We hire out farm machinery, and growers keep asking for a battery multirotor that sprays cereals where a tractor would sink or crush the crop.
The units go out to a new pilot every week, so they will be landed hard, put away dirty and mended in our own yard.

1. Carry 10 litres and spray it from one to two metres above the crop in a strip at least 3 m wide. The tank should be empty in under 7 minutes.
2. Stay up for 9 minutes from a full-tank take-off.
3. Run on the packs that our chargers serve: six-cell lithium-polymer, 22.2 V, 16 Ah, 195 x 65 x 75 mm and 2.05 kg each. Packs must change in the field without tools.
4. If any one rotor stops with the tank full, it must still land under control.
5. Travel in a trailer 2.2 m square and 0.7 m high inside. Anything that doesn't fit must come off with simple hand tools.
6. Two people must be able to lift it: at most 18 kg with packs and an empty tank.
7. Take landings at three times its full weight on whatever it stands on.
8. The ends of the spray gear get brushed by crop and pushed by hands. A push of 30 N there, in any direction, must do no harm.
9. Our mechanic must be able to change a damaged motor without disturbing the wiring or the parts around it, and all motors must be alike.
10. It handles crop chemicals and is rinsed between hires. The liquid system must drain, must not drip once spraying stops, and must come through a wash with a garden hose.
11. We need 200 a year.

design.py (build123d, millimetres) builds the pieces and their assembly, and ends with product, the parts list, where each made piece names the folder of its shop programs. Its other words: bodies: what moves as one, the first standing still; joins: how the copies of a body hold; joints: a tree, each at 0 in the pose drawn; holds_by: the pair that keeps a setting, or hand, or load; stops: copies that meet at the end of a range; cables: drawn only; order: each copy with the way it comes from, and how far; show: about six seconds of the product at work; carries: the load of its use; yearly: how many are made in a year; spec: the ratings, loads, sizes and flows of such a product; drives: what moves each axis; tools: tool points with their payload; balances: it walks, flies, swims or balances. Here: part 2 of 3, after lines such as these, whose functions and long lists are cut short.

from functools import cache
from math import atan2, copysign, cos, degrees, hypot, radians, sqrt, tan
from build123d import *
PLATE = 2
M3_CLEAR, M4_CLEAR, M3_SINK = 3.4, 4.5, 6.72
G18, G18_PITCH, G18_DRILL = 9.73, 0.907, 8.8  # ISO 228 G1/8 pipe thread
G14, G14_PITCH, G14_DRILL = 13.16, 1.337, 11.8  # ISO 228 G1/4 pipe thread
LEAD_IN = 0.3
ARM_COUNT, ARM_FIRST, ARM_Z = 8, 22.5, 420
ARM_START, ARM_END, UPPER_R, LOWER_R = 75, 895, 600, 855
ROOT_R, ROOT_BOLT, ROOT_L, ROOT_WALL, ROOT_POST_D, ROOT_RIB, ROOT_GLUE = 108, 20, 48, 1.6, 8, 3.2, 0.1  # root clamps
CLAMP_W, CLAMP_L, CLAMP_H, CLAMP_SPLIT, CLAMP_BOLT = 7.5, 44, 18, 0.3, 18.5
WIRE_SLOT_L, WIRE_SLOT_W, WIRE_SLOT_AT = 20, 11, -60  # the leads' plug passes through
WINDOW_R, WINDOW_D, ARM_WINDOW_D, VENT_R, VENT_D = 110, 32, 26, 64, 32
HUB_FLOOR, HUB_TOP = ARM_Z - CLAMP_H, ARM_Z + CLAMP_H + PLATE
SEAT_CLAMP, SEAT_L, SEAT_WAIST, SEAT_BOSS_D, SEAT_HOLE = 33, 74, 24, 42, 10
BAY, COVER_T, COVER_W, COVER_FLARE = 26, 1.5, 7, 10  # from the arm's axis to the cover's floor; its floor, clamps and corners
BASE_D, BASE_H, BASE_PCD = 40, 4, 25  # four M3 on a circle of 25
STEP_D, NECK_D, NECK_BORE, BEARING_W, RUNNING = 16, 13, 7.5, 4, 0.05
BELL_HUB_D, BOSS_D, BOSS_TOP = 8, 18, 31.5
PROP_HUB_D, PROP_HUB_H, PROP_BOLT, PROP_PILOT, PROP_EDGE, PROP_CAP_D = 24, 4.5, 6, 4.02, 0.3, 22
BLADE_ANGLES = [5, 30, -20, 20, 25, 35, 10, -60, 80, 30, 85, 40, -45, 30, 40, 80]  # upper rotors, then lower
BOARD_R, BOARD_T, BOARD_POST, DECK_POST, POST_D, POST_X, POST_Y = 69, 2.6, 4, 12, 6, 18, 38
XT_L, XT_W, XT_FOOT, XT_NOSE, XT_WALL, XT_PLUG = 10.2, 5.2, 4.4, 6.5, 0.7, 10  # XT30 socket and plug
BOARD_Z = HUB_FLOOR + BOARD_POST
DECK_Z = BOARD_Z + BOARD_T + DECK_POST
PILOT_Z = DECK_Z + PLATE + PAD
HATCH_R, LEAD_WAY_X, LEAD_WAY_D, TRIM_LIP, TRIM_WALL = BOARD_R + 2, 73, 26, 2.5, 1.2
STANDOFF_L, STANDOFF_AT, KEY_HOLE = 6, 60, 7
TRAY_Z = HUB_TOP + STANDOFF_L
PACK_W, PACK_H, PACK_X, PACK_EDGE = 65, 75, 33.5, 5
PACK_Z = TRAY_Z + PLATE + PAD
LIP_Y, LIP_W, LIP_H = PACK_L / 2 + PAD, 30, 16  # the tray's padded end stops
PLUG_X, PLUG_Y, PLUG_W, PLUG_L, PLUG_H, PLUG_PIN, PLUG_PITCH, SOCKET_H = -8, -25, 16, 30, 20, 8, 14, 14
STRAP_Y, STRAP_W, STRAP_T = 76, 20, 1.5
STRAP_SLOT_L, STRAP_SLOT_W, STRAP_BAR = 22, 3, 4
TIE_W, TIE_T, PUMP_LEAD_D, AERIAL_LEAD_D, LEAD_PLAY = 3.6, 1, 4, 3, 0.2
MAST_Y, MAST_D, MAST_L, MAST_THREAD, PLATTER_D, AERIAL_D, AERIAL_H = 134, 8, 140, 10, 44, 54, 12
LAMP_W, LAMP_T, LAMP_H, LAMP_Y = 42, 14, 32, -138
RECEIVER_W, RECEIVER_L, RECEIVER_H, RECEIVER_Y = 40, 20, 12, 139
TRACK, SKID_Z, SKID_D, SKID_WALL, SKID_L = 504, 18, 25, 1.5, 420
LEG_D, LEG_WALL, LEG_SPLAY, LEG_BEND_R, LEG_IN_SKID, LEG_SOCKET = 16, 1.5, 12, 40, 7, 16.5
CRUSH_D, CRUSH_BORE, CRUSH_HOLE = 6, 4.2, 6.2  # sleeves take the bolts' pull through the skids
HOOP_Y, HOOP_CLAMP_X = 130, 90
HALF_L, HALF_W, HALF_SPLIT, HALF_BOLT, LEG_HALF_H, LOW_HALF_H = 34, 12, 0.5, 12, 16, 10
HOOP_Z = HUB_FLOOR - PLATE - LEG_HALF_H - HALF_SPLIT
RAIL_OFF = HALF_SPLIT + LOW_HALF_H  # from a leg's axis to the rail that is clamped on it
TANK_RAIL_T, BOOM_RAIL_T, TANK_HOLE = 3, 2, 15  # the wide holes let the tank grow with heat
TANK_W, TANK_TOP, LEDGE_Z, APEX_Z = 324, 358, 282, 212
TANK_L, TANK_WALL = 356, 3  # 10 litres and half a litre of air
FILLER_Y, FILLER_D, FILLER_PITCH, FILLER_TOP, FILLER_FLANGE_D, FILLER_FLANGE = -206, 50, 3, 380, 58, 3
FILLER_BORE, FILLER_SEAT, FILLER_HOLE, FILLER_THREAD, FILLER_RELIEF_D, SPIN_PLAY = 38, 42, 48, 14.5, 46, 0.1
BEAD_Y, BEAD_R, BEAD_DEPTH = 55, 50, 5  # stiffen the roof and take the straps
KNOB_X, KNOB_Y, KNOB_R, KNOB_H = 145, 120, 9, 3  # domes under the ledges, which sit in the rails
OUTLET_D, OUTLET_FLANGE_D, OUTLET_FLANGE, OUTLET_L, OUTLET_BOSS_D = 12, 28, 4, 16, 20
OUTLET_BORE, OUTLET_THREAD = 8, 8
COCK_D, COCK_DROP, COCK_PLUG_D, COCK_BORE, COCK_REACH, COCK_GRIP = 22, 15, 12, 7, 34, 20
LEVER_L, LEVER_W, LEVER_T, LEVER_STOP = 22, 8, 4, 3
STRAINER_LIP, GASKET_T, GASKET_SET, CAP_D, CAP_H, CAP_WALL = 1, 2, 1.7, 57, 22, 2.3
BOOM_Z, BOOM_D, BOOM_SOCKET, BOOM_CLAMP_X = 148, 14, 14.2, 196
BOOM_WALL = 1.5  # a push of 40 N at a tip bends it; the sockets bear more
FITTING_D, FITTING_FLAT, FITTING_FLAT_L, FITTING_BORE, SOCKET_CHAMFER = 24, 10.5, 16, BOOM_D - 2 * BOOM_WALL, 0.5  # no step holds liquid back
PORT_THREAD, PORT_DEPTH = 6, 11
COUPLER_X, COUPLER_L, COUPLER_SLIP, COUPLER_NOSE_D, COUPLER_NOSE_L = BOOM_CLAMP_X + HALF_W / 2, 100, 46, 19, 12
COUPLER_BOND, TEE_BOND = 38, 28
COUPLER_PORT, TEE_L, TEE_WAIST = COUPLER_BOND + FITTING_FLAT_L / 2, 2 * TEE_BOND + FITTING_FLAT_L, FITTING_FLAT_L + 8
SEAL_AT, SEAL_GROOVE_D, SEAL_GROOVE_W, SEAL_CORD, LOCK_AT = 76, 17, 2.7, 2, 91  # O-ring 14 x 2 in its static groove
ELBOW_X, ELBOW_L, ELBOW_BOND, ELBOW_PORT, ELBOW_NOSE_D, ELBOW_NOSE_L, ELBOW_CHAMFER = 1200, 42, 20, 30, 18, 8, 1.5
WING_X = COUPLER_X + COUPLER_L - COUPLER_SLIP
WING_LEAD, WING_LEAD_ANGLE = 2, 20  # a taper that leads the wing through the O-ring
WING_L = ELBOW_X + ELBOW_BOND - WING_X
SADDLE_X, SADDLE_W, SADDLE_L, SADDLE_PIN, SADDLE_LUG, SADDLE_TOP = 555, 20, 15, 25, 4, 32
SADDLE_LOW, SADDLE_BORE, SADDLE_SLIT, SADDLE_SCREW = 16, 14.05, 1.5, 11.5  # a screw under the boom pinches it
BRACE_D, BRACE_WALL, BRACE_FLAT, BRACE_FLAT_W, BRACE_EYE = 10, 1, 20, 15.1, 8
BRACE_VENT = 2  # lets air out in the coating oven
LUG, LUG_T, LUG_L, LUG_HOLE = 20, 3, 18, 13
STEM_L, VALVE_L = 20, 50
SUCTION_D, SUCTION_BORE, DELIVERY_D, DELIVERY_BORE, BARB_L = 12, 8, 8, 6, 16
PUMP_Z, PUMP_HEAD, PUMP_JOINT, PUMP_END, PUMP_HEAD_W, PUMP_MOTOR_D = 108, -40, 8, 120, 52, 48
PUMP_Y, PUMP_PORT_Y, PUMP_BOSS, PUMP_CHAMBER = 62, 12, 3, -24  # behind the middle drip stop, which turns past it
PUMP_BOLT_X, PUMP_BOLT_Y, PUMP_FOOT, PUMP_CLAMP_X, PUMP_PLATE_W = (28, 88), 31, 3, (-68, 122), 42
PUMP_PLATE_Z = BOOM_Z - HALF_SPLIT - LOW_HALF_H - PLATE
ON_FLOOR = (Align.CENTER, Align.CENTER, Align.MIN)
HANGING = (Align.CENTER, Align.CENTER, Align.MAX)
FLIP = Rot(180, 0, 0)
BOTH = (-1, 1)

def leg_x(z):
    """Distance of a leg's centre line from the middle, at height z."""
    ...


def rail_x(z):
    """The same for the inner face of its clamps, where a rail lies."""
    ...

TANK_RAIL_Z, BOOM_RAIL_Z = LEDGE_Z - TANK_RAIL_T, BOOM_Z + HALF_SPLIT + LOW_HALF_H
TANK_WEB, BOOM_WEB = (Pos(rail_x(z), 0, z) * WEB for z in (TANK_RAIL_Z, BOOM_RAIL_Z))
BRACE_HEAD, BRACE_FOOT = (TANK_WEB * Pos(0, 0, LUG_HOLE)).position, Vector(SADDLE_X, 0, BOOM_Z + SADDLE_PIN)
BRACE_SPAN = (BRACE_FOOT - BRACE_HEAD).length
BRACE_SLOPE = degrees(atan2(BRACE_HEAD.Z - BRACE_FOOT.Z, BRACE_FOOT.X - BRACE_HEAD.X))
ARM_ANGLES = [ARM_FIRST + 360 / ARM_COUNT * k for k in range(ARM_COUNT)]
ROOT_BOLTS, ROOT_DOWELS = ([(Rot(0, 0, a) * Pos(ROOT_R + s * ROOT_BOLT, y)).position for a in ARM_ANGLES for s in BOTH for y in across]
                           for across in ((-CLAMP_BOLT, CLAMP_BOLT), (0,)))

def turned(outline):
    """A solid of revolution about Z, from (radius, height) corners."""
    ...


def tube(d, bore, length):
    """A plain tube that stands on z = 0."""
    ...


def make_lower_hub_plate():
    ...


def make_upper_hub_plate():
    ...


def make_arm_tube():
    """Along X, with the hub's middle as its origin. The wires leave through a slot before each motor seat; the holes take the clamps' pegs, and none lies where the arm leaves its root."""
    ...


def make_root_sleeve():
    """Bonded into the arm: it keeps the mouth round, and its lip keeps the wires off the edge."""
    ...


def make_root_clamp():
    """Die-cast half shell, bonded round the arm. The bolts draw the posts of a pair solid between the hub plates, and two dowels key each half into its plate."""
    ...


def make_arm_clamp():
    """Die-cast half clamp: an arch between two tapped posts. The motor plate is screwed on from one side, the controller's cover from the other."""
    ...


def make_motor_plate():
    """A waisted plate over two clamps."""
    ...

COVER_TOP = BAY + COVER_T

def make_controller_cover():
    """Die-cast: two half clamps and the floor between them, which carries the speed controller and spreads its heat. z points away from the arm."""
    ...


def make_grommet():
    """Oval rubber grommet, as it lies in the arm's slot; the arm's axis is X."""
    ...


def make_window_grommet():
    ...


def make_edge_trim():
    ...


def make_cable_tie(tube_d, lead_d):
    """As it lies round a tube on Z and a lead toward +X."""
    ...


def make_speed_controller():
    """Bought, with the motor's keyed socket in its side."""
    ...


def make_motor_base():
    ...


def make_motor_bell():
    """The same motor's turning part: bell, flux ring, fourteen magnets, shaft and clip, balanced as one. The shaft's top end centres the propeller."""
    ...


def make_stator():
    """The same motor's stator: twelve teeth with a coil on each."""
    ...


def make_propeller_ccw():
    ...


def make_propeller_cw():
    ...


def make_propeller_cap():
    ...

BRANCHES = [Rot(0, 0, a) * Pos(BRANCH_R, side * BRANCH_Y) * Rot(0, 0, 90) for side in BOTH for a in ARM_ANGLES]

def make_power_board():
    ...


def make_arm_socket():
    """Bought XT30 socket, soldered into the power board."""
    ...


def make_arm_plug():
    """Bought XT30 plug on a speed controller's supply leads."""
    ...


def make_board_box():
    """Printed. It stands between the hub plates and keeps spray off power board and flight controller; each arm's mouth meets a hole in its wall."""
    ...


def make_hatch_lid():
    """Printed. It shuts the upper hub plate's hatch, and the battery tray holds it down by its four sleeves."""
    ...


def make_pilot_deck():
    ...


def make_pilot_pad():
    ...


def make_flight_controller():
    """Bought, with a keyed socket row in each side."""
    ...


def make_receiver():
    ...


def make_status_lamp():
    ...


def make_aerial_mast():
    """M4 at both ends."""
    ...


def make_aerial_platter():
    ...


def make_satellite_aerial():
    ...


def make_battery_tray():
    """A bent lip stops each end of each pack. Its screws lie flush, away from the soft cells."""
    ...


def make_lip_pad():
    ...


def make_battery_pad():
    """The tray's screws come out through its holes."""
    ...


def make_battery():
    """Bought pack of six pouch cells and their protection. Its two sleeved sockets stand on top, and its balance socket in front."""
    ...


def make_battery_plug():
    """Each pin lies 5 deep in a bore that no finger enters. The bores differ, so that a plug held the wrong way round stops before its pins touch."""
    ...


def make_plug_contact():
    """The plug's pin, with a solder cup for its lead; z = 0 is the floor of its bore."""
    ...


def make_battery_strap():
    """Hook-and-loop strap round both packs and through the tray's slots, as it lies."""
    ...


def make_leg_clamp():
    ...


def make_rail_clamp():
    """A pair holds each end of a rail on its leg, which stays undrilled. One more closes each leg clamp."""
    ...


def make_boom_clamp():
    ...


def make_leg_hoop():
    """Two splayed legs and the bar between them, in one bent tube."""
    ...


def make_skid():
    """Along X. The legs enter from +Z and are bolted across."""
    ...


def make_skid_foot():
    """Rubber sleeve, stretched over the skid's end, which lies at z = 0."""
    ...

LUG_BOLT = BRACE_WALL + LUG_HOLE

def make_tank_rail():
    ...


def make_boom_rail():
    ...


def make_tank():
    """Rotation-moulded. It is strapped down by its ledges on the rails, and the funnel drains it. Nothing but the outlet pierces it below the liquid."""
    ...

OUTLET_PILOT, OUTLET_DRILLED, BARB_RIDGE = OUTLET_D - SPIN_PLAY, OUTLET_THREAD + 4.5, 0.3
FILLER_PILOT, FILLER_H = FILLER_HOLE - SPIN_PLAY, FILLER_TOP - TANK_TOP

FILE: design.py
def make_filler_neck():
    """Spin-welded on the tank's snout, with the cap's 50 x 3 thread. The strainer hangs below its rim, z = 0, on which the gasket seals."""
    bore, crest, root, flange, pilot = FILLER_BORE / 2, FILLER_D / 2, FILLER_RELIEF_D / 2, FILLER_FLANGE_D / 2, FILLER_PILOT / 2
    return turned([(bore, -STRAINER_LIP), (FILLER_SEAT / 2, -STRAINER_LIP), (FILLER_SEAT / 2, 0), (root, 0),
                   (crest, root - crest), (crest, -FILLER_THREAD), (root, -FILLER_THREAD), (root, FILLER_FLANGE - FILLER_H),
                   (flange, FILLER_FLANGE - FILLER_H), (flange, -FILLER_H), (pilot, -FILLER_H), (pilot, -FILLER_H - TANK_WALL), (bore, -FILLER_H - TANK_WALL)])


def make_tank_outlet():
    """Spin-welded under the funnel; G1/4 for the stopcock."""
    bore, boss, tapped, drilled = OUTLET_BORE / 2, OUTLET_BOSS_D / 2, OUTLET_THREAD + 2 - OUTLET_L, OUTLET_DRILLED - OUTLET_L
    return turned([(bore, TANK_WALL), (OUTLET_PILOT / 2 - LEAD_IN, TANK_WALL), (OUTLET_PILOT / 2, TANK_WALL - LEAD_IN), (OUTLET_PILOT / 2, 0),
                   (OUTLET_FLANGE_D / 2, 0), (OUTLET_FLANGE_D / 2, -OUTLET_FLANGE), (boss, -OUTLET_FLANGE), (boss, -OUTLET_L),
                   (G14 / 2, -OUTLET_L), (G14 / 2, tapped), (G14_DRILL / 2, tapped), (G14_DRILL / 2, drilled), (bore, drilled)])


def cock_way(reach):
    """The stopcock's passage: from above, and out toward -X."""
    with BuildPart() as passage:
        Cylinder(COCK_BORE / 2, reach, align=ON_FLOOR)
        with BuildSketch(Plane.YZ):
            Circle(COCK_BORE / 2)
        extrude(amount=-reach)
        Box(COCK_BORE, COCK_BORE - 0.4, COCK_BORE - 0.4)
    return passage.part


def make_stopcock():
    """Bought angle cock about the Y axis: G1/4 above, and a push-in collet for the suction hose toward -X."""
    r, stop = COCK_D / 2, (LEVER_W + LEVER_STOP) / 2
    with BuildPart() as cock:
        Cylinder(r, COCK_D, rotation=(90, 0, 0))
        add(turned([(0, 0), (8, 0), (8, COCK_DROP), (G14 / 2, COCK_DROP), (G14 / 2, COCK_DROP + OUTLET_THREAD), (0, COCK_DROP + OUTLET_THREAD)]))
        with BuildSketch(Plane.XY.offset(COCK_DROP)):
            RegularPolygon(17 / 2, 6, major_radius=False)
        extrude(amount=-4)
        with Locations(Rot(0, -90, 0)):
            add(turned([(0, 0), (r - 1.5, 0), (r - 1.5, COCK_REACH - 4), (r - 3.5, COCK_REACH - 4), (r - 3.5, COCK_REACH - 2), (r - 1, COCK_REACH - 2), (r - 1, COCK_REACH),
                        (SUCTION_D / 2, COCK_REACH), (SUCTION_D / 2, COCK_REACH - COCK_GRIP), (0, COCK_REACH - COCK_GRIP)]))
        with BuildSketch(Plane.XZ.offset(r)), Locations((-7, stop), (stop, -7)):  # the lever's stops
            Circle(LEVER_STOP / 2)
        extrude(amount=LEVER_T)
        with BuildSketch(Plane.XZ.offset(r)):
            Circle((COCK_PLUG_D + RUNNING) / 2)
        extrude(amount=3 - COCK_D, mode=Mode.SUBTRACT)
        add(cock_way(COCK_DROP + OUTLET_THREAD), mode=Mode.SUBTRACT)
    return cock.part


def make_stopcock_plug():
    """The same unit's plug and lever, open. A quarter turn down shuts the tank off."""
    with BuildPart() as plug:
        with BuildSketch(Plane.XZ.offset(COCK_D / 2 + LEVER_T)):
            Circle(COCK_PLUG_D / 2)
        extrude(amount=3 + RUNNING - COCK_D - LEVER_T)
        with BuildSketch(Plane.XZ.offset(COCK_D / 2 + RUNNING)):
            RectangleRounded(LEVER_L, LEVER_W, 2, align=(Align.MAX, Align.CENTER))
        extrude(amount=LEVER_T - RUNNING)
        add(cock_way(COCK_PLUG_D), mode=Mode.SUBTRACT)
    return plug.part


def make_tank_strap():
    """Hook-and-loop strap, as it lies in a bead of the tank's roof. Each end passes round the bar of a rail's slot and folds back."""
    side, top, t = TANK_W / 2, TANK_TOP - BEAD_DEPTH + BEAD_R - sqrt(BEAD_R ** 2 - STRAP_W ** 2 / 4), STRAP_T
    bar, fold = side + t + STRAP_BAR, LEDGE_Z + 10
    with BuildPart() as strap:
        with BuildSketch(Plane.XZ) as section:
            Polygon((0, top), (side, top), (side, TANK_RAIL_Z - t), (bar + t, TANK_RAIL_Z - t), (bar + t, LEDGE_Z), (side + 2 * t, fold), (side + 2 * t, fold + 35),
                    (side + t, fold + 35), (side + t, top + t), (0, top + t), align=None)
            for x, z, radius in ((side, top, 4), (side + t, top + t, 4 + t)):
                fillet(section.vertices().sort_by_distance((x, z, 0))[0], radius)
            Polygon((side + t, TANK_RAIL_Z), (bar, TANK_RAIL_Z), (bar, LEDGE_Z), (side + t, fold), align=None, mode=Mode.SUBTRACT)
            mirror(about=Plane.YZ)
        extrude(amount=STRAP_W / 2, both=True)
    return strap.part


def make_strainer():
    lip, r = FILLER_SEAT / 2 - 0.3, FILLER_BORE / 2 - 0.5
    with BuildPart() as basket:
        add(turned([(0, -62), (r - 2, -62), (r, 0), (lip, 0), (lip, STRAINER_LIP), (r - 1, STRAINER_LIP), (r - 3, -61), (0, -61)]))
        with Locations((0, 0, -39)), PolarLocations(r - 2, 12):
            Box(6, 2, 40, mode=Mode.SUBTRACT)
    return basket.part


def make_cap_gasket():
    return tube(FILLER_D - 1, FILLER_D - 11, GASKET_T)


def make_filler_cap():
    """Bought screw cap with a breather; z = 0 is its ceiling."""
    with BuildPart() as cap:
        add(turned([(1, 0), (FILLER_D / 2, 0), (FILLER_D / 2, CAP_WALL - CAP_H), (CAP_D / 2, CAP_WALL - CAP_H),
                    (CAP_D / 2, CAP_WALL - 1), (CAP_D / 2 - 1, CAP_WALL), (1, CAP_WALL)]))
        with PolarLocations(CAP_D / 2 + 1, 18):
            Cylinder(2, 2 * CAP_H, mode=Mode.SUBTRACT)
    return cap.part


# ================================================================ Boom, pump and nozzles

# Boom lengths and fittings lie along Z, which points outward; their +X points down.

MIDDLE_X = FITTING_FLAT_L / 2
MIDDLE_L = COUPLER_X + COUPLER_BOND - MIDDLE_X


def make_boom_middle():
    """From the centre tee to a coupler. Its bore and the wing's are lined with epoxy paint."""
    return tube(BOOM_D, BOOM_D - 2 * BOOM_WALL, MIDDLE_L)


def make_boom_wing():
    with BuildPart() as wing:
        add(tube(BOOM_D, BOOM_D - 2 * BOOM_WALL, WING_L))
        outside = wing.faces().sort_by(SortBy.AREA)[-1]
        chamfer(outside.edges().sort_by(Axis.Z)[0], WING_LEAD, angle=WING_LEAD_ANGLE, reference=outside)
    return wing.part


def side_port(at, side):
    """What a G1/8 port takes out of a round fitting: its flat and its tapped hole."""
    with BuildPart() as port:
        with Locations(Pos(side * FITTING_FLAT, 0, at) * Rot(0, side * 90, 0)):
            Cylinder(G18_DRILL / 2, PORT_DEPTH, align=HANGING)
            Cylinder(G18 / 2, PORT_THREAD + 2, align=HANGING)
            Box(FITTING_FLAT_L, FITTING_D, 3, align=ON_FLOOR)
    return port.part


def make_boom_coupler():
    """Bonded to a middle length; its nose bears on the boom clamp, so that the boom ties the legs. The wing slips in through an O-ring and is locked by a set screw."""
    r, socket, bore, groove, stop, c = FITTING_D / 2, BOOM_SOCKET / 2, FITTING_BORE / 2, SEAL_GROOVE_D / 2, COUPLER_L - COUPLER_SLIP, SOCKET_CHAMFER
    near, far, nose = SEAL_AT - SEAL_GROOVE_W / 2, SEAL_AT + SEAL_GROOVE_W / 2, COUPLER_NOSE_D / 2
    with BuildPart() as coupler:
        add(turned([(socket + c, 0), (nose, 0), (nose, COUPLER_NOSE_L), (r, COUPLER_NOSE_L + r - nose), (r, COUPLER_L - 1), (r - 1, COUPLER_L), (socket + c, COUPLER_L), (socket, COUPLER_L - c),
                    (socket, far), (groove, far), (groove, near), (socket, near), (socket, stop), (bore, stop),
                    (bore, COUPLER_BOND), (socket, COUPLER_BOND), (socket, c)]))
        for side in BOTH:  # the upper port feeds or vents the boom, the lower one drains it
            add(side_port(COUPLER_PORT, side), mode=Mode.SUBTRACT)
        with BuildSketch(Plane.YZ), Locations((0, LOCK_AT)):
            Circle(4 / 2)
        extrude(amount=-r, mode=Mode.SUBTRACT)
    return coupler.part


def make_tip_elbow():
    """Bonded on the wing's end; turns the liquid down into the drip stop."""
    r, socket, bore, c = FITTING_D / 2, BOOM_SOCKET / 2, FITTING_BORE / 2, SOCKET_CHAMFER
    with BuildPart() as elbow:
        add(turned([(socket + c, 0), (ELBOW_NOSE_D / 2, 0), (r, ELBOW_NOSE_L), (r, ELBOW_L - ELBOW_CHAMFER), (r - ELBOW_CHAMFER, ELBOW_L),
                    (0, ELBOW_L), (0, ELBOW_PORT), (bore, ELBOW_PORT), (bore, ELBOW_BOND), (socket, ELBOW_BOND), (socket, c)]))
        add(side_port(ELBOW_PORT, 1), mode=Mode.SUBTRACT)
    return elbow.part


def make_centre_tee():
    """Both middle lengths are bonded in, each against a shoulder; the port feeds the middle nozzle."""
    r, socket, bore, c, end = FITTING_D / 2, BOOM_SOCKET / 2, FITTING_BORE / 2, SOCKET_CHAMFER, TEE_L / 2
    half = [(bore, MIDDLE_X), (socket, MIDDLE_X), (socket, end - c), (socket + c, end), (ELBOW_NOSE_D / 2, end), (ELBOW_NOSE_D / 2, end - COUPLER_NOSE_L), (r, TEE_WAIST / 2)]
    with BuildPart() as tee:
        add(turned([*half, *((x, -z) for x, z in reversed(half))]))
        add(side_port(0, 1), mode=Mode.SUBTRACT)
    return tee.part


def saddle_outline():
    w, near, far = SADDLE_W / 2, BRACE_WALL, BRACE_WALL + SADDLE_LUG
    with BuildSketch() as outline:
        Polygon((-w, -SADDLE_LOW), (w, -SADDLE_LOW), (w, w), (far, w), (far, SADDLE_TOP), (near, SADDLE_TOP), (near, w), (-w, w), align=None)
        fillet(outline.vertices().filter_by(lambda v: abs(v.Y - w) < 0.1 and abs(v.X) < w - 1), 4)
        fillet(outline.vertices().group_by(Axis.Y)[0], 2)
    return outline.sketch


def make_brace_saddle():
    """A slit collar on the wing, which runs along X, with the brace's eye above. It slides to where the brace puts it, and is pinched there."""
    with BuildPart() as saddle:
        with BuildSketch(Plane.YZ):
            add(saddle_outline())
            Circle(SADDLE_BORE / 2, mode=Mode.SUBTRACT)
            Rectangle(SADDLE_SLIT, SADDLE_LOW, align=(Align.CENTER, Align.MAX), mode=Mode.SUBTRACT)
        extrude(amount=SADDLE_L / 2, both=True)
        with Locations((0, 0, SADDLE_PIN)):
            Cylinder(M4_CLEAR / 2, SADDLE_W, rotation=(90, 0, 0), mode=Mode.SUBTRACT)
        for d, side in ((M4_CLEAR, 1), (4, -1)):
            with BuildSketch(Plane.XZ), Locations((0, -SADDLE_SCREW)):
                Circle(d / 2)
            extrude(amount=side * SADDLE_W, mode=Mode.SUBTRACT)
    return saddle.part


BRACE_L = BRACE_SPAN + 2 * BRACE_EYE


def brace_section(x, wide, thick):
    with BuildSketch(Plane.YZ.offset(x)) as section:
        RectangleRounded(thick, wide, thick / 2 - 0.01)
    return section.sketch


def make_brace():
    """A tube along X with both ends pressed flat; the origin is its middle."""
    shut, bore = BRACE_L / 2 - BRACE_FLAT, BRACE_D - 2 * BRACE_WALL
    round_again = shut - 1.2 * BRACE_D
    with BuildPart() as brace:
        extrude(brace_section(shut, BRACE_FLAT_W, 2 * BRACE_WALL), amount=BRACE_FLAT)
        for d, wide, thick, mode in ((BRACE_D, BRACE_FLAT_W, 2 * BRACE_WALL, Mode.ADD), (bore, BRACE_FLAT_W - 2 * BRACE_WALL, 0.1, Mode.SUBTRACT)):
            loft([brace_section(0, d, d), brace_section(round_again, d, d), brace_section(shut, wide, thick)], ruled=True, mode=mode)
        with Locations((BRACE_SPAN / 2, 0, 0)):
            Cylinder(M4_CLEAR / 2, BRACE_D, rotation=(90, 0, 0), mode=Mode.SUBTRACT)
        mirror(about=Plane.YZ)
        Cylinder(BRACE_VENT / 2, BRACE_D, align=HANGING, mode=Mode.SUBTRACT)
    return brace.part


def make_brace_lug():
    """A slice of stock angle, along Y."""
    with BuildPart() as lug:
        with BuildSketch(Plane.XZ):
            Polygon((0, 0), (LUG, 0), (LUG, LUG_T), (LUG_T, LUG_T), (LUG_T, LUG), (0, LUG), align=None)
        extrude(amount=LUG_L / 2, both=True)
        with Locations(Pos(LUG_HOLE, 0, 0), Pos(0, 0, LUG_HOLE) * Rot(0, 90, 0)):
            Cylinder(M4_CLEAR / 2, 2 * LUG_T, mode=Mode.SUBTRACT)
    return lug.part


def pipe_fitting(outline, bore, hexagon=5):
    """A bought fitting with a G1/8 spigot toward -Z and a hexagon on z = 0."""
    with BuildPart() as fitting:
        Cylinder(G18 / 2, PORT_THREAD, align=HANGING)
        with BuildSketch():
            RegularPolygon(13 / 2, 6, major_radius=False)
        extrude(amount=hexagon)
        if outline:
            add(turned([(0, hexagon), *outline, (0, outline[-1][1])]))
        if bore:
            Hole(bore / 2)
    return fitting.part


def make_hose_barb():
    r = DELIVERY_BORE / 2
    return pipe_fitting([(r, 5), (r, BARB_L - 1), (r + BARB_RIDGE, BARB_L + 1), (r - BARB_RIDGE, BARB_L + 5)], 4)


def make_flush_plug():
    return pipe_fitting([], 0, hexagon=4)


def make_nozzle_stem():
    """Bought G1/8 extension."""
    with BuildPart() as stem:
        add(pipe_fitting([(6.4, 5), (6.4, STEM_L)], 5))
        with Locations((0, 0, STEM_L)):
            Cylinder(G18 / 2, PORT_THREAD + 1, align=HANGING, mode=Mode.SUBTRACT)
    return stem.part


def make_nozzle():
    """Flat fan: the groove lies along the boom."""
    with BuildPart() as nozzle:
        add(pipe_fitting([(5.5, 5), (4.5, 9)], 1))
        with Locations((0, 0, 5)):
            Cylinder(2.5, 5 + PORT_THREAD, align=HANGING, mode=Mode.SUBTRACT)
        with BuildSketch(Plane.YZ):
            Polygon((0, 6.5), (1.2, 9), (-1.2, 9), align=None)
        extrude(amount=6, both=True, mode=Mode.SUBTRACT)
    return nozzle.part


def make_drip_stop():
    """Bought nozzle body with a diaphragm check valve at its side; G1/8 at both ends."""
    with BuildPart() as body:
        add(pipe_fitting([(8, 5), (8, VALVE_L - 14), (10.5, VALVE_L - 13), (10.5, VALVE_L - 3), (8, VALVE_L)], 0))
        with Locations(Pos(0, 0, 20) * Rot(0, -90, 0)):
            add(turned([(0, 0), (7, 0), (11, 10), (14.5, 10), (14.5, 28), (12, 31), (0, 31)]))
            with Locations((0, 0, 20)), PolarLocations(15.5, 12):
                Cylinder(2, 24, mode=Mode.SUBTRACT)
        Hole(5 / 2)
        with Locations((0, 0, VALVE_L)):
            Cylinder(G18 / 2, PORT_THREAD + 1, align=HANGING, mode=Mode.SUBTRACT)
    return body.part


PUMP_BOLTS = [(x, s * PUMP_BOLT_Y) for x in PUMP_BOLT_X for s in BOTH]


def make_pump_plate():
    with BuildPart() as plate:
        with BuildSketch() as outline:
            with Locations((sum(PUMP_CLAMP_X) / 2, 0)):
                Rectangle(PUMP_CLAMP_X[1] - PUMP_CLAMP_X[0] + 16, PUMP_PLATE_W)
            with Locations((sum(PUMP_BOLT_X) / 2, 0)):
                Rectangle(PUMP_BOLT_X[1] - PUMP_BOLT_X[0] + 16, PUMP_Y + PUMP_BOLT_Y + 8, align=(Align.CENTER, Align.MIN))
            fillet(outline.vertices(), 5)
            with Locations(*((x, PUMP_Y + y) for x, y in PUMP_BOLTS), *((x, s * HALF_BOLT) for x in PUMP_CLAMP_X for s in BOTH)):
                Circle(M4_CLEAR / 2, mode=Mode.SUBTRACT)
            with Locations((sum(PUMP_BOLT_X) / 2, PUMP_Y)):
                RectangleRounded(48, 60, 12, mode=Mode.SUBTRACT)
            RectangleRounded(TEE_L + 4, 18, 6, mode=Mode.SUBTRACT)
        extrude(amount=PLATE)
    return plate.part


ALONG_X = Rot(0, 90, 0)


def make_pump_body():
    """Bought diaphragm pump about the X axis: valve head, wobble chamber, motor can and foot."""
    r, foot = PUMP_MOTOR_D / 2, PUMP_PLATE_Z - PUMP_Z
    with BuildPart() as pump:
        with BuildSketch(Plane.YZ.offset(PUMP_HEAD)):
            RectangleRounded(PUMP_HEAD_W, PUMP_HEAD_W, 12)
        extrude(amount=PUMP_JOINT - PUMP_HEAD - 10)
        chamfer(pump.edges().group_by(Axis.X)[0], 4)
        with BuildSketch(Plane.YZ.offset(PUMP_HEAD)), GridLocations(28, 28, 2, 2):  # head screws
            Circle(3)
        extrude(amount=-2)
        with Locations(ALONG_X):
            add(turned([(0, PUMP_JOINT - 10), (r - 3, PUMP_JOINT - 10), (r - 3, PUMP_JOINT), (r, PUMP_JOINT + 2), (r, PUMP_END - 16),
                        (r - 3, PUMP_END - 10), (8, PUMP_END - 8), (8, PUMP_END), (0, PUMP_END)]))
        with Locations((sum(PUMP_BOLT_X) / 2, 0, foot)):
            Box(PUMP_BOLT_X[1] - PUMP_BOLT_X[0] + 12, 2 * PUMP_BOLT_Y + 12, PUMP_FOOT, align=HANGING)
            Box(PUMP_BOLT_X[1] - PUMP_BOLT_X[0], 24, 8, align=HANGING)
        with Locations(*((x, y, foot) for x, y in PUMP_BOLTS)):
            Cylinder(M4_CLEAR / 2, PUMP_FOOT, align=HANGING, mode=Mode.SUBTRACT)
        for side, bore in ((1, SUCTION_BORE), (-1, DELIVERY_BORE)):
            with Locations(Pos(PUMP_HEAD - PUMP_BOSS, side * PUMP_PORT_Y, 0) * Rot(0, -90, 0)):
                add(turned([(0, -PUMP_BOSS), (7, -PUMP_BOSS), (7, 0), (bore / 2, 0), (bore / 2, BARB_L - 6),
                            (bore / 2 + BARB_RIDGE, BARB_L - 4), (bore / 2 - BARB_RIDGE, BARB_L), (0, BARB_L)]))
                Cylinder(bore / 2 - 1, 2 * (PUMP_CHAMBER - PUMP_HEAD + PUMP_BOSS), mode=Mode.SUBTRACT)
        with Locations(ALONG_X):  # valve chamber, then the rooms of wobble plate and armature
            add(turned([(0, PUMP_CHAMBER - 6), (16, PUMP_CHAMBER - 6), (16, PUMP_CHAMBER + 6), (0, PUMP_CHAMBER + 6)]), mode=Mode.SUBTRACT)
            add(turned([(0, -14), (18, -14), (18, 0), (3.03, 0), (3.03, 14), (17, 14), (17, 100), (3.03, 100), (3.03, 112), (2, 112), (2, PUMP_END), (0, PUMP_END)]), mode=Mode.SUBTRACT)
    return pump.part


def make_pump_rotor():
    """The same unit's shaft."""
    # With wobble plate, armature and commutator
    with BuildPart() as rotor:
        with Locations(ALONG_X):
            add(turned([(0, -8), (3, -8), (3, 14.1), (6, 14.1), (6, 22), (16.3, 26), (16.3, 78), (8, 84), (8, 99.9), (3, 99.9), (3, 110), (0, 110)]))
        with Locations(Pos(-7, 0, 0) * Rot(0, 84, 0)):
            Cylinder(15, 5)
    return rotor.part


def hose(d, bore, radius, *corners):
    """A hose as it lies between its barbs."""
    with BuildPart() as line:
        with BuildLine() as path:
            FilletPolyline(*corners, radius=radius)
        with BuildSketch(Plane(corners[0], z_dir=Vector(corners[1]) - Vector(corners[0]))):
            Circle(d / 2)
            Circle(bore / 2, mode=Mode.SUBTRACT)
        sweep(path=path.wire())
    return line.part


FEED_X, FEED_Z = COUPLER_X + COUPLER_PORT, BOOM_Z + FITTING_FLAT + 5
PUMP_BARB_X, COCK_Z = PUMP_HEAD - PUMP_BOSS, APEX_Z - OUTLET_L - COCK_DROP
SUCTION_Y, DELIVERY_Y = PUMP_Y + PUMP_PORT_Y, PUMP_Y - PUMP_PORT_Y


def make_suction_hose():
    loop = -122
    return hose(SUCTION_D, SUCTION_BORE, 45, (COCK_GRIP - COCK_REACH, 0, COCK_Z), (loop, 0, COCK_Z), (loop, SUCTION_Y, PUMP_Z), (PUMP_BARB_X, SUCTION_Y, PUMP_Z))


def make_delivery_hose():
    loop = -100
    return hose(DELIVERY_D, DELIVERY_BORE, 30, (PUMP_BARB_X, DELIVERY_Y, PUMP_Z), (loop, DELIVERY_Y, PUMP_Z), (loop, DELIVERY_Y, APEX_Z - 27),
                (20, DELIVERY_Y, APEX_Z - 12), (130, 20, LEDGE_Z - 36), (205, 0, LEDGE_Z - 39), (FEED_X, 0, FEED_Z + 40), (FEED_X, 0, FEED_Z))


def make_hose_clip(d):
    """Ear clip, as crimped."""
    with BuildPart() as clip:
        add(tube(d + 1.2, d, 6))
        with Locations((d / 2 + 0.2, 0, 0)):
            Box(2.5, 4, 6, align=(Align.MIN, Align.CENTER, Align.MIN))
    return clip.part


# ================================================================ Standard parts

def make_cap_screw(d, length):
    """ISO 4762."""
    head, key = {3: (5.5, 2.5), 4: (7, 3)}[d]
    return screw([(head / 2, 0), (head / 2, 0.9 * d), (head / 2 - 0.1 * d, d)], d, length, key)


def make_button_screw(d, length):
    """ISO 7380."""
    head, key = {3: (5.7, 2), 4: (7.6, 2.5)}[d]
    return screw([(head / 2, 0), (head / 2, 0.08 * d), (0.45 * head, 0.22 * d), (0.2 * head, 0.55 * d)], d, length, key)


def make_countersunk_screw(d, length):
    """ISO 10642; z = 0 is the top of its head."""
    with BuildPart() as part:
        add(turned([(0, -length), (0.38 * d, -length), (d / 2, 0.12 * d - length), (d / 2, -0.62 * d), (1.12 * d, 0), (0, 0)]))
        with BuildSketch():
            RegularPolygon(d / 3, 6, major_radius=False)
        extrude(amount=-0.4 * d, mode=Mode.SUBTRACT)
    return part.part


def make_set_screw(d, length):
    """ISO 4026."""
    return screw([], d, length, d / 2)


def screw(head, d, length, key):
    top = head[-1][1] if head else 0
    with BuildPart() as part:
        add(turned([(0, -length), (0.38 * d, -length), (d / 2, 0.12 * d - length), (d / 2, 0), *head, (0, top)]))
        with BuildSketch(Plane.XY.offset(top)):
            RegularPolygon(key / 2, 6, major_radius=False)
        extrude(amount=-0.4 * d, mode=Mode.SUBTRACT)
    return part.part


def make_lock_nut(d):
    """ISO 10511."""
    flats, hexagon, height = {3: (5.5, 2.4, 4), 4: (7, 3.2, 5)}[d]
    with BuildPart() as nut:
        with BuildSketch():
            RegularPolygon(flats / 2, 6, major_radius=False)
        extrude(amount=hexagon)
        with Locations((0, 0, hexagon)):
            Cone(0.47 * flats, 0.4 * flats, height - hexagon, align=ON_FLOOR)
        Hole(d / 2)
    return nut.part


def make_o_ring():
    with BuildPart() as ring:
        Torus((BOOM_D + SEAL_CORD) / 2, SEAL_CORD / 2)
    return ring.part


# ================================================================ Places

ARMS = [Pos(0, 0, ARM_Z) * Rot(0, 0, a) for a in ARM_ANGLES]
# A seat's z points from the arm toward its motor: seats 1 to 8 are upright, 9 to 16 hang.
SEATS = [arm * Pos(UPPER_R, 0, 0) for arm in ARMS] + [arm * Pos(LOWER_R, 0, 0) * FLIP for arm in ARMS]
UPRIGHT = [1] * ARM_COUNT + [-1] * ARM_COUNT
SPIN = [up * (-1) ** k for k, up in enumerate(UPRIGHT)]  # 1 is anticlockwise from above
MOTORS = [seat * Pos(0, 0, CLAMP_H + PLATE) for seat in SEATS]
ROTORS = [motor * Rot(0, 0, up * (blade - arm)) for motor, up, blade, arm in zip(MOTORS, UPRIGHT, BLADE_ANGLES, ARM_ANGLES * 2)]
PROPS = [rotor * Pos(0, 0, BOSS_TOP + PROP_HUB_H / 2) * Rot(90 - 90 * up, 0, 0) for rotor, up in zip(ROTORS, UPRIGHT)]
ROOTS = [arm * Pos(ROOT_R, 0, 0) for arm in ARMS]
ROOT_POSTS = [Pos(at) for at in ROOT_BOLTS]
STATIONS = [seat * Pos(s * SEAT_CLAMP, 0, 0) for seat in SEATS for s in BOTH]
SEAT_POSTS = [at * Pos(0, s * CLAMP_BOLT, 0) for at in STATIONS for s in BOTH]
ARM_SOCKETS = [Pos(0, 0, BOARD_Z + BOARD_T) * at for at in BRANCHES]
POSTS = [Pos(sx * POST_X, sy * POST_Y, 0) for sx in BOTH for sy in BOTH]
STANDOFFS = [Pos(sx * STANDOFF_AT, sy * STANDOFF_AT, 0) for sx in BOTH for sy in BOTH]
PLUGS = [Pos(s * PACK_X + PLUG_X, PLUG_Y, PACK_Z + PACK_H + SOCKET_H) for s in BOTH]
DECK_NUTS = [at * Pos(0, 0, DECK_Z + PLATE) for at in POSTS]
TRAY_NUTS = [at * Pos(0, 0, HUB_TOP - PLATE) * FLIP for at in STANDOFFS]
LEG_TIE_Z, MAST_TIE_Z = (TANK_TOP - 28, LEDGE_Z - 25), HUB_TOP + 80
SIDES = [Rot(0, 0, 0), Rot(0, 0, 180)]  # right, left
LEG_CLAMPS = [Pos(sx * HOOP_CLAMP_X, sy * HOOP_Y, HOOP_Z) for sy in BOTH for sx in BOTH]
SKIDS = [side * Pos(TRACK / 2, 0, SKID_Z) * Rot(0, -LEG_SPLAY, 0) * Rot(0, 0, 90) for side in SIDES]
RAIL_CLAMPS = [side * web * Pos(s * HOOP_Y, 0, RAIL_OFF) * Rot(0, 0, 90) for web in (TANK_WEB, BOOM_WEB) for side in SIDES for s in BOTH]
COCK = Pos(0, 0, COCK_Z)
BOOMS = [side * Pos(0, 0, BOOM_Z) for side in SIDES]
BOOM_CLAMPS = [boom * Pos(BOOM_CLAMP_X, 0, 0) for boom in BOOMS] + [Pos(x, 0, BOOM_Z) * FLIP for x in PUMP_CLAMP_X]
BRACE_EYES = [side * Pos(eye) * Rot(90, 0, 0) for side in SIDES for eye in (BRACE_HEAD, BRACE_FOOT)]
FILLER = Pos(0, FILLER_Y, FILLER_TOP)
STEM = Pos(0, 0, BOOM_Z - FITTING_FLAT) * FLIP
DRIP_STOPS = [*(boom * Pos(ELBOW_X + ELBOW_PORT, 0, -FITTING_FLAT) * FLIP for boom in BOOMS), STEM * Pos(0, 0, STEM_L)]

# Each M4 through bolt: where its head bears, and the grip to its nut.
LEG_CLAMP_BOLTS = [(c * Pos(0, s * HALF_BOLT, HALF_SPLIT + LEG_HALF_H + PLATE), HALF_SPLIT + LEG_HALF_H + RAIL_OFF + PLATE) for c in LEG_CLAMPS for s in BOTH]
SKID_BOLTS = [(skid * Pos(s * HOOP_Y, -SKID_D / 2, 0) * Rot(90, 0, 0), SKID_D) for skid in SKIDS for s in BOTH]
RAIL_BOLTS = [(c * Pos(0, s * HALF_BOLT, RAIL_OFF), 2 * RAIL_OFF + t) for c, t in zip(RAIL_CLAMPS, [TANK_RAIL_T] * 4 + [BOOM_RAIL_T] * 4) for s in BOTH]
BOOM_BOLTS = [(c * FLIP * Pos(0, s * HALF_BOLT, HALF_SPLIT + LOW_HALF_H), 2 * (HALF_SPLIT + LOW_HALF_H) + t)
              for c, t in zip(BOOM_CLAMPS, (BOOM_RAIL_T, BOOM_RAIL_T, PLATE, PLATE)) for s in BOTH]
SHORT_BOLTS = [*((side * TANK_WEB * Pos(LUG_BOLT, 0, LUG_T), LUG_T + TANK_RAIL_T) for side in SIDES),
               *((eye * Pos(0, 0, BRACE_WALL), 2 * BRACE_WALL + t) for eye, t in zip(BRACE_EYES, (LUG_T, SADDLE_LUG) * 2)),
               *((Pos(x, PUMP_Y + y, PUMP_PLATE_Z + PLATE), PLATE + PUMP_FOOT) for x, y in PUMP_BOLTS)]
M4_BOLTS = {"Leg clamp bolt": LEG_CLAMP_BOLTS, "Skid bolt": SKID_BOLTS, "Rail bolt": RAIL_BOLTS, "Boom clamp bolt": BOOM_BOLTS, "Short bolt": SHORT_BOLTS}


def placed(shape, places):
    return [place * shape for place in places]


if __name__ == "__main__":
    assembly = Compound(children=[
        Pos(0, 0, HUB_FLOOR - PLATE) * make_lower_hub_plate(),  # Lower hub plate-1
        Pos(0, 0, HUB_TOP - PLATE) * make_upper_hub_plate(),  # Upper hub plate-1
        *placed(make_window_grommet(), [Pos(0, -WINDOW_R, HUB_FLOOR - PLATE), Pos(0, WINDOW_R, HUB_TOP - PLATE)]),  # Window grommet
        *placed(make_edge_trim(), [side * Pos(LEAD_WAY_X, 0, HUB_TOP - PLATE) * Rot(0, 0, -90) for side in SIDES]),  # Edge trim
        *placed(make_arm_tube(), ARMS),  # Arm tube
        *placed(make_root_sleeve(), [arm * Pos(ARM_START, 0, 0) * ALONG_X for arm in ARMS]),  # Root sleeve
        *placed(make_grommet(), [seat * Pos(WIRE_SLOT_AT, 0, 0) for seat in SEATS]),  # Grommet
        *placed(make_root_clamp(), [half for at in ROOTS for half in (at, at * FLIP)]),  # Root clamp
        *placed(make_cap_screw(3, 45), [at * Pos(0, 0, HUB_TOP) for at in ROOT_POSTS]),  # Clamp bolt
        *placed(make_lock_nut(3), [*(at * Pos(0, 0, HUB_FLOOR - PLATE) * FLIP for at in ROOT_POSTS), *DECK_NUTS, *TRAY_NUTS]),  # Lock nut M3

        *placed(make_arm_clamp(), STATIONS),  # Arm clamp
        *placed(make_motor_plate(), [seat * Pos(0, 0, CLAMP_H) for seat in SEATS]),  # Motor plate
        *placed(make_button_screw(3, 8), [at * Pos(0, 0, CLAMP_H + PLATE) for at in SEAT_POSTS]),  # Plate screw
        *placed(make_controller_cover(), [seat * FLIP for seat in SEATS]),  # Controller cover
        *placed(make_button_screw(3, 35), [at * Pos(0, 0, -COVER_TOP) * FLIP for at in SEAT_POSTS]),  # Cover screw
        *placed(make_speed_controller(), [seat * Pos(0, 0, -BAY) for seat in SEATS]),  # Speed controller
        *placed(make_motor_base(), MOTORS),  # Motor base
        *placed(make_button_screw(3, 6), [m * Rot(0, 0, a) * Pos(BASE_PCD / 2, 0, -PLATE) * FLIP for m in MOTORS for a in range(45, 360, 90)]),  # Motor screw
        *placed(make_stator(), MOTORS),  # Stator
        *placed(make_motor_bell(), ROTORS),  # Motor bell
        *placed(make_propeller_ccw(), [at for at, way in zip(PROPS, SPIN) if way > 0]),  # Propeller CCW
        *placed(make_propeller_cw(), [at for at, way in zip(PROPS, SPIN) if way < 0]),  # Propeller CW
        *placed(make_propeller_cap(), [r * Pos(0, 0, BOSS_TOP + PROP_HUB_H) for r in ROTORS]),  # Propeller cap
        *placed(make_cap_screw(3, 12), [r * Pos(s * PROP_BOLT, 0, BOSS_TOP + PROP_HUB_H + PLATE) for r in ROTORS for s in BOTH]),  # Propeller screw
        Pos(0, 0, BOARD_Z) * make_power_board(),  # Power board-1
        *placed(make_arm_socket(), ARM_SOCKETS),  # Arm socket
        *placed(make_arm_plug(), [at * Pos(0, 0, XT_FOOT) for at in ARM_SOCKETS]),  # Arm plug
        Pos(0, 0, HUB_FLOOR) * make_board_box(),  # Board box-1
        Pos(0, 0, HUB_TOP) * make_hatch_lid(),  # Hatch lid-1
        *placed(tube(POST_D, 3.2, DECK_POST), [at * Pos(0, 0, BOARD_Z + BOARD_T) for at in POSTS]),  # Deck spacer
        *placed(make_cap_screw(3, 30), [at * Pos(0, 0, HUB_FLOOR - PLATE) * FLIP for at in POSTS]),  # Deck bolt
        Pos(0, 0, DECK_Z) * make_pilot_deck(),  # Pilot deck-1
        Pos(0, 0, DECK_Z + PLATE) * make_pilot_pad(),  # Pilot pad-1
        Pos(0, 0, PILOT_Z) * make_flight_controller(),  # Flight controller-1
        Pos(0, RECEIVER_Y, HUB_FLOOR) * make_receiver(),  # Receiver-1
        Pos(0, LAMP_Y, HUB_FLOOR) * make_status_lamp(),  # Status lamp-1
        Pos(0, MAST_Y, HUB_TOP) * make_aerial_mast(),  # Aerial mast-1
        Pos(0, MAST_Y, HUB_TOP + MAST_L) * make_aerial_platter(),  # Aerial platter-1
        *placed(make_button_screw(4, 10), [Pos(0, MAST_Y, HUB_TOP - PLATE) * FLIP, Pos(0, MAST_Y, HUB_TOP + MAST_L + PLATE)]),  # Mast screw
        Pos(0, MAST_Y, HUB_TOP + MAST_L + PLATE) * make_satellite_aerial(),  # Satellite aerial-1
        *placed(tube(POST_D, 3.2, STANDOFF_L), [at * Pos(0, 0, HUB_TOP) for at in STANDOFFS]),  # Tray spacer
        Pos(0, 0, TRAY_Z) * make_battery_tray(),  # Battery tray-1
        *placed(make_countersunk_screw(3, 16), [at * Pos(0, 0, TRAY_Z + PLATE) for at in STANDOFFS]),  # Tray screw
        Pos(0, 0, TRAY_Z + PLATE) * make_battery_pad(),  # Battery pad-1
        *placed(make_lip_pad(), [side * Pos(s * PACK_X, LIP_Y, PACK_Z) * Rot(90, 0, 0) for side in SIDES for s in BOTH]),  # Lip pad
        Pos(-PACK_X, 0, PACK_Z) * make_battery(),  # Black battery-1
        Pos(PACK_X, 0, PACK_Z) * make_battery(),  # Red battery-1
        *placed(make_battery_plug(), PLUGS),  # Battery plug
        *placed(make_plug_contact(), [at * Pos(0, s * PLUG_PITCH / 2, 0) for at in PLUGS for s in BOTH]),  # Plug contact
        *placed(make_battery_strap(), [Pos(0, s * STRAP_Y, TRAY_Z) for s in BOTH]),  # Battery strap
        *placed(make_leg_clamp(), LEG_CLAMPS),  # Leg clamp
        *placed(make_rail_clamp(), [*(half for at in RAIL_CLAMPS for half in (at, at * FLIP)), *(at * FLIP for at in LEG_CLAMPS)]),  # Rail clamp
        *placed(make_leg_hoop(), [Pos(0, s * HOOP_Y, 0) for s in BOTH]),  # Leg hoop
        *placed(make_skid(), SKIDS),  # Skid
        *placed(make_skid_foot(), [skid * Rot(0, s * 90, 0) * Pos(0, 0, SKID_L / 2) for skid in SKIDS for s in BOTH]),  # Skid foot
        *placed(make_tank_rail(), [side * Pos(rail_x(TANK_RAIL_Z), 0, TANK_RAIL_Z) * Rot(0, 0, 90) for side in SIDES]),  # Tank rail
        *placed(make_boom_rail(), [side * Pos(rail_x(BOOM_RAIL_Z), 0, BOOM_RAIL_Z) * Rot(0, 0, 90) for side in SIDES]),  # Boom rail
        Pos(0, 0, 0) * make_tank(),  # Tank-1
        Pos(0, 0, APEX_Z) * make_tank_outlet(),  # Tank outlet-1
        COCK * make_stopcock(),  # Stopcock-1
        COCK * make_stopcock_plug(),  # Stopcock plug-1
        *placed(make_tank_strap(), [Pos(0, s * BEAD_Y, 0) for s in BOTH]),  # Tank strap
        FILLER * make_filler_neck(),  # Filler neck-1
        FILLER * Pos(0, 0, -STRAINER_LIP) * make_strainer(),  # Strainer-1
        FILLER * make_cap_gasket(),  # Cap gasket-1
        FILLER * Pos(0, 0, GASKET_SET) * make_filler_cap(),  # Filler cap-1
        *placed(make_boom_middle(), [boom * Pos(MIDDLE_X, 0, 0) * ALONG_X for boom in BOOMS]),  # Boom middle
        Pos(0, 0, BOOM_Z) * ALONG_X * make_centre_tee(),  # Centre tee-1
        STEM * make_nozzle_stem(),  # Nozzle stem-1
        *placed(make_boom_clamp(), [half for at in BOOM_CLAMPS for half in (at, at * FLIP)]),  # Boom clamp
        *placed(make_boom_coupler(), [boom * Pos(COUPLER_X, 0, 0) * ALONG_X for boom in BOOMS]),  # Boom coupler
        *placed(make_o_ring(), [boom * Pos(COUPLER_X + SEAL_AT, 0, 0) * ALONG_X for boom in BOOMS]),  # O-ring
        *placed(make_set_screw(4, 5), [boom * Pos(COUPLER_X + LOCK_AT, 0, BOOM_D / 2 + 5) for boom in BOOMS]),  # Wing lock screw
        BOOMS[0] * Pos(FEED_X, 0, FITTING_FLAT) * make_hose_barb(),  # Hose barb-1
        *placed(make_flush_plug(), [BOOMS[1] * Pos(FEED_X, 0, FITTING_FLAT), *(boom * Pos(FEED_X, 0, -FITTING_FLAT) * FLIP for boom in BOOMS)]),  # Flush plug
        *placed(make_boom_wing(), [boom * Pos(WING_X, 0, 0) * ALONG_X for boom in BOOMS]),  # Boom wing
        *placed(make_brace_saddle(), [boom * Pos(SADDLE_X, 0, 0) for boom in BOOMS]),  # Brace saddle
        *placed(make_button_screw(4, 20), [boom * Pos(SADDLE_X, -SADDLE_W / 2, -SADDLE_SCREW) * Rot(90, 0, 0) for boom in BOOMS]),  # Saddle screw
        *placed(make_tip_elbow(), [boom * Pos(ELBOW_X, 0, 0) * ALONG_X for boom in BOOMS]),  # Tip elbow
        *placed(make_drip_stop(), DRIP_STOPS),  # Drip stop
        *placed(make_nozzle(), [at * Pos(0, 0, VALVE_L) for at in DRIP_STOPS]),  # Nozzle
        *placed(make_brace_lug(), [side * TANK_WEB * Pos(BRACE_WALL, 0, 0) for side in SIDES]),  # Brace lug
        *placed(make_brace(), [side * Pos((BRACE_HEAD + BRACE_FOOT) / 2) * Rot(0, BRACE_SLOPE, 0) for side in SIDES]),  # Brace
        Pos(0, 0, PUMP_PLATE_Z) * make_pump_plate(),  # Pump plate-1
        Pos(0, PUMP_Y, PUMP_Z) * make_pump_body(),  # Pump body-1
        Pos(0, PUMP_Y, PUMP_Z) * make_pump_rotor(),  # Pump rotor-1
        Pos(0, 0, 0) * make_suction_hose(),  # Suction hose-1
        Pos(0, 0, 0) * make_delivery_hose(),  # Delivery hose-1
        Pos(PUMP_BARB_X - 2, SUCTION_Y, PUMP_Z) * Rot(0, -90, 0) * make_hose_clip(SUCTION_D),  # Suction clip-1
        *placed(make_hose_clip(DELIVERY_D), [Pos(PUMP_BARB_X - 2, DELIVERY_Y, PUMP_Z) * Rot(0, -90, 0), Pos(FEED_X, 0, FEED_Z + 2)]),  # Delivery clip
        *placed(make_cable_tie(LEG_D, PUMP_LEAD_D), [Pos(-leg_x(z), -HOOP_Y, z) * Rot(0, LEG_SPLAY, 0) * Rot(0, 0, 90) for z in LEG_TIE_Z]),  # Leg tie
        Pos(0, MAST_Y, MAST_TIE_Z) * Rot(0, 0, -90) * make_cable_tie(MAST_D, AERIAL_LEAD_D),  # Mast tie-1
        *placed(tube(CRUSH_D, CRUSH_BORE, SKID_D), [at * FLIP for at, _ in SKID_BOLTS]),  # Skid sleeve
        *placed(make_cap_screw(4, 40), [at for at, _ in LEG_CLAMP_BOLTS]),  # Leg clamp bolt
        *placed(make_button_screw(4, 35), [at for at, _ in SKID_BOLTS]),  # Skid bolt
        *placed(make_cap_screw(4, 35), [at for at, _ in RAIL_BOLTS]),  # Rail bolt
        *placed(make_cap_screw(4, 30), [at for at, _ in BOOM_BOLTS]),  # Boom clamp bolt
        *placed(make_button_screw(4, 16), [at for at, _ in SHORT_BOLTS]),  # Short bolt
        *placed(make_lock_nut(4), [at * Pos(0, 0, -grip) * FLIP for bolts in M4_BOLTS.values() for at, grip in bolts]),  # Lock nut M4
    ])


# ================================================================ Product

def names(piece, numbers):
    """Copies by their numbers, or the first so many."""
    return [f"{piece}-{n}" for n in (range(1, numbers + 1) if isinstance(numbers, int) else numbers)]


def point(place, x=0, y=0, z=0):
    return [round(v, 3) for v in (place * Pos(x, y, z)).position]


def way(place, x=0, y=0, z=1):
    return [round(v, 5) for v in ((place * Pos(x, y, z)).position - place.position).normalized()]


def put(copies, side=None, travel=40, **more):
    step = {"put": [copies] if isinstance(copies, str) else copies, **more}
    return {**step, "from": side, "travel": travel} if side else step


UP, DOWN, FRONT, REAR, RIGHT, LEFT = [0, 0, 1], [0, 0, -1], [0, -1, 0], [0, 1, 0], [1, 0, 0], [-1, 0, 0]
WORLD = Location()
MOTOR_COUNT = len(SEATS)
NUMBERS = range(1, MOTOR_COUNT + 1)
AXES = [f"{level} rotor {k + 1}" for level in ("upper", "lower") for k in range(ARM_COUNT)]
PROPELLERS = [f"Propeller {'CCW' if hand > 0 else 'CW'}-{SPIN[:n].count(hand)}" for n, hand in zip(NUMBERS, SPIN)]
M4_NAMES = [bolt for piece, bolts in M4_BOLTS.items() for bolt in names(piece, len(bolts))]


def pair(n):
    return (2 * n - 1, 2 * n)


def four(n):
    return range(4 * n - 3, 4 * n + 1)


def bolted(piece, numbers, sleeve=None):
    """Steps for M4 through bolts that come from one side, for their sleeves and for their nuts."""
    at, bolts = M4_BOLTS[piece][numbers[0] - 1][0], names(piece, numbers)
    sleeves = [put(names(sleeve, numbers), way(at), 30)] if sleeve else []
    return [*sleeves, put(bolts, way(at), 45), put(names("Lock nut M4", [M4_NAMES.index(b) + 1 for b in bolts]), way(at, z=-1), 13)]


def seat_groups(n):
    """A motor on its plate and clamps, and its speed controller in its cover: two stiff halves, built aside."""
    out, back = way(SEATS[n - 1]), way(SEATS[n - 1], z=-1)
    return [{"group": f"motor {n}", "steps": [
                put([f"Motor base-{n}", f"Stator-{n}", f"Motor bell-{n}"]), put(f"Motor plate-{n}", back, 10), put(names("Motor screw", four(n)), back, 12),
                put(names("Arm clamp", pair(n)), back, 10), put(names("Plate screw", four(n)), out, 12)]},
            {"group": f"controller {n}", "steps": [put(f"Controller cover-{n}"), put(f"Speed controller-{n}", out, 30)]}]


def seat_steps(n):
    """Four screws close the halves on the arm."""
    out, back = way(SEATS[n - 1]), way(SEATS[n - 1], z=-1)
    return [put(f"Grommet-{n}", back, 15), put(f"@motor {n}", out, 25), put(f"@controller {n}", back, 25), put(names("Cover screw", four(n)), back, 40)]


def rail_steps(rail, stations):
    """Both clamps of one rail, and the rail."""
    out, back = way(RAIL_CLAMPS[stations[0] - 1]), way(RAIL_CLAMPS[stations[0] - 1], z=-1)
    return [put(names("Rail clamp", [2 * s for s in stations]), back, 15), put(rail, back, 15), put(names("Rail clamp", [2 * s - 1 for s in stations]), out, 15),
            *bolted("Rail bolt", [b for s in stations for b in pair(s)])]


def wing_steps(n, out):
    return [{"group": f"wing {n}", "steps": [
        put(f"Boom wing-{n}"), put(f"Brace saddle-{n}", way(BOOMS[n - 1], -1, 0, 0), 320), put(f"Saddle screw-{n}", way(BOOMS[n - 1], 0, -1, 0), 25),
        put(f"Tip elbow-{n}", out, 30), put(f"Drip stop-{n}", DOWN, 20), put(f"Nozzle-{n}", DOWN, 15)]},
        put(f"@wing {n}", out, 60), put(f"Wing lock screw-{n}", UP, 15)]


UPPER, LOWER = NUMBERS[:ARM_COUNT], NUMBERS[ARM_COUNT:]
CLAMP_NUTS = len(ROOT_POSTS)
ORDER = [
    *(group for n in NUMBERS for group in seat_groups(n)),
    *({"group": f"arm {n}", "steps": [put(f"Arm tube-{n}"), put(f"Root sleeve-{n}", way(ARMS[n - 1], -1, 0, 0), 25), put(f"Root clamp-{2 * n}", DOWN, 20), put(f"Root clamp-{2 * n - 1}", UP, 20),
                                      *seat_steps(n), *seat_steps(n + ARM_COUNT)]} for n in UPPER),
    {"group": "board", "steps": [put("Power board-1"), put(names("Arm socket", MOTOR_COUNT), UP, 10)]},
    {"group": "hub lid", "steps": [put("Upper hub plate-1"), put("Window grommet-2", UP, 10), put("Edge trim-1", LEFT, 30), put("Edge trim-2", RIGHT, 30),
                                   put("Aerial mast-1", UP, 15), put("Mast screw-1", DOWN, 15)]},
    {"group": "tank", "steps": [put("Tank-1"), put("Tank outlet-1", DOWN, 15), put("Filler neck-1", UP, 15), put(["Stopcock-1", "Stopcock plug-1"], DOWN, 15)]},
    {"group": "boom", "steps": [
        put("Centre tee-1"), put("Boom middle-1", RIGHT), put("Boom middle-2", LEFT), put("Boom coupler-1", RIGHT, 50), put("Boom coupler-2", LEFT, 50),
        put("O-ring-1", RIGHT, 35), put("O-ring-2", LEFT, 35), put(["Hose barb-1", "Flush plug-1"], UP, 15),
        put(names("Flush plug", (2, 3)), DOWN, 15)]},
    {"group": "pump", "steps": [put(["Pump body-1", "Pump rotor-1"]), put("Pump plate-1", UP, 15), *bolted("Short bolt", (7, 8, 9, 10))]},
    # hub
    put("Lower hub plate-1"), put("Window grommet-1", UP, 10), put(names("Deck bolt", 4), DOWN), put("Board box-1", UP), put("@board", UP), put(names("Deck spacer", 4), UP),
    put("Pilot deck-1", UP), put(names("Lock nut M3", range(CLAMP_NUTS + 1, CLAMP_NUTS + 5)), UP, 12),
    put("Pilot pad-1", UP), put(["Flight controller-1", "Receiver-1", "Status lamp-1"], UP),
    *(put(f"@arm {n}", UP, 50) for n in UPPER), put("@hub lid", UP), put(names("Clamp bolt", CLAMP_NUTS), UP, 55), put(names("Lock nut M3", CLAMP_NUTS), DOWN, 12),
    put(names("Arm plug", MOTOR_COUNT), UP, 30),
    put("Hatch lid-1", UP), put(names("Tray spacer", 4), UP), put("Battery tray-1", UP), put(names("Tray screw", 4), UP, 20),
    *(put(f"Lock nut M3-{n}", path=[[0, 0, -12], point(at)]) for n, at in enumerate(STANDOFFS, CLAMP_NUTS + 5)),  # in between the arms
    put("Battery pad-1", UP), put(names("Lip pad", 4), UP),
    put("Aerial platter-1", UP), put("Mast screw-2", UP, 15), put("Satellite aerial-1", UP),
    # landing gear and tank
    {"group": "gear", "steps": [
        put("Skid-1"), put(names("Leg hoop", 2), way(SKIDS[0]), 30), put("Skid-2", way(SKIDS[1], z=-1), 30),
        *bolted("Skid bolt", (1, 2), "Skid sleeve"), *bolted("Skid bolt", (3, 4), "Skid sleeve"),
        put(names("Skid foot", (1, 4)), FRONT, 60), put(names("Skid foot", (2, 3)), REAR, 60),
        *(step for n, rail in enumerate((*names("Tank rail", 2), *names("Boom rail", 2)), 1) for step in rail_steps(rail, pair(n))),
        put("Brace lug-1", RIGHT), *bolted("Short bolt", (1,)), put("Brace lug-2", LEFT), *bolted("Short bolt", (2,))]},
    put(names("Leg clamp", 4), DOWN), put("@gear", DOWN), put(names("Rail clamp", range(17, 21)), DOWN), *bolted("Leg clamp bolt", range(1, 9)),
    put("@tank", path=[[0, 0, KNOB_H + 0.4], [0, -440, 0]]), put(names("Tank strap", 2), in_place="threaded"),
    put("Strainer-1", UP, 75), put("Cap gasket-1", UP, 20), put("Filler cap-1", UP, 25),
    # boom, pump and hoses
    put(names("Boom clamp", (1, 3)), DOWN), put("@boom", DOWN, 60), put(names("Boom clamp", (2, 4)), DOWN), *bolted("Boom clamp bolt", (1, 2, 3, 4)),
    put(names("Boom clamp", (5, 7)), DOWN), put(names("Boom clamp", (6, 8)), UP, 20), put("@pump", DOWN), *bolted("Boom clamp bolt", (5, 6, 7, 8)),
    put("Nozzle stem-1", DOWN, 20), put("Drip stop-3", DOWN, 20), put("Nozzle-3", DOWN, 15),
    *wing_steps(1, RIGHT), *wing_steps(2, LEFT),
    put("Brace-1", FRONT), *bolted("Short bolt", (3, 4)), put("Brace-2", REAR), *bolted("Short bolt", (5, 6)),
    put("Delivery hose-1", REAR, 60), put("Suction hose-1", LEFT, 30),
    put("Suction clip-1", DOWN, 40), put("Delivery clip-1", DOWN, 40), put("Delivery clip-2", FRONT, 20),
    put([*names("Leg tie", 2), "Mast tie-1"], in_place="tied"),
    # propellers and batteries
    *(step for level, out in ((UPPER, UP), (LOWER, DOWN)) for step in (
        put([PROPELLERS[n - 1] for n in level], out, 25), put(names("Propeller cap", level), out, 15), put(names("Propeller screw", [s for n in level for s in pair(n)]), out, 20))),
    put(["Black battery-1", "Red battery-1"], UP), put(names("Battery strap", 2), in_place="wound"),
    *(put([f"Battery plug-{n}", *names("Plug contact", pair(n))], UP, 20) for n in (1, 2)),
]
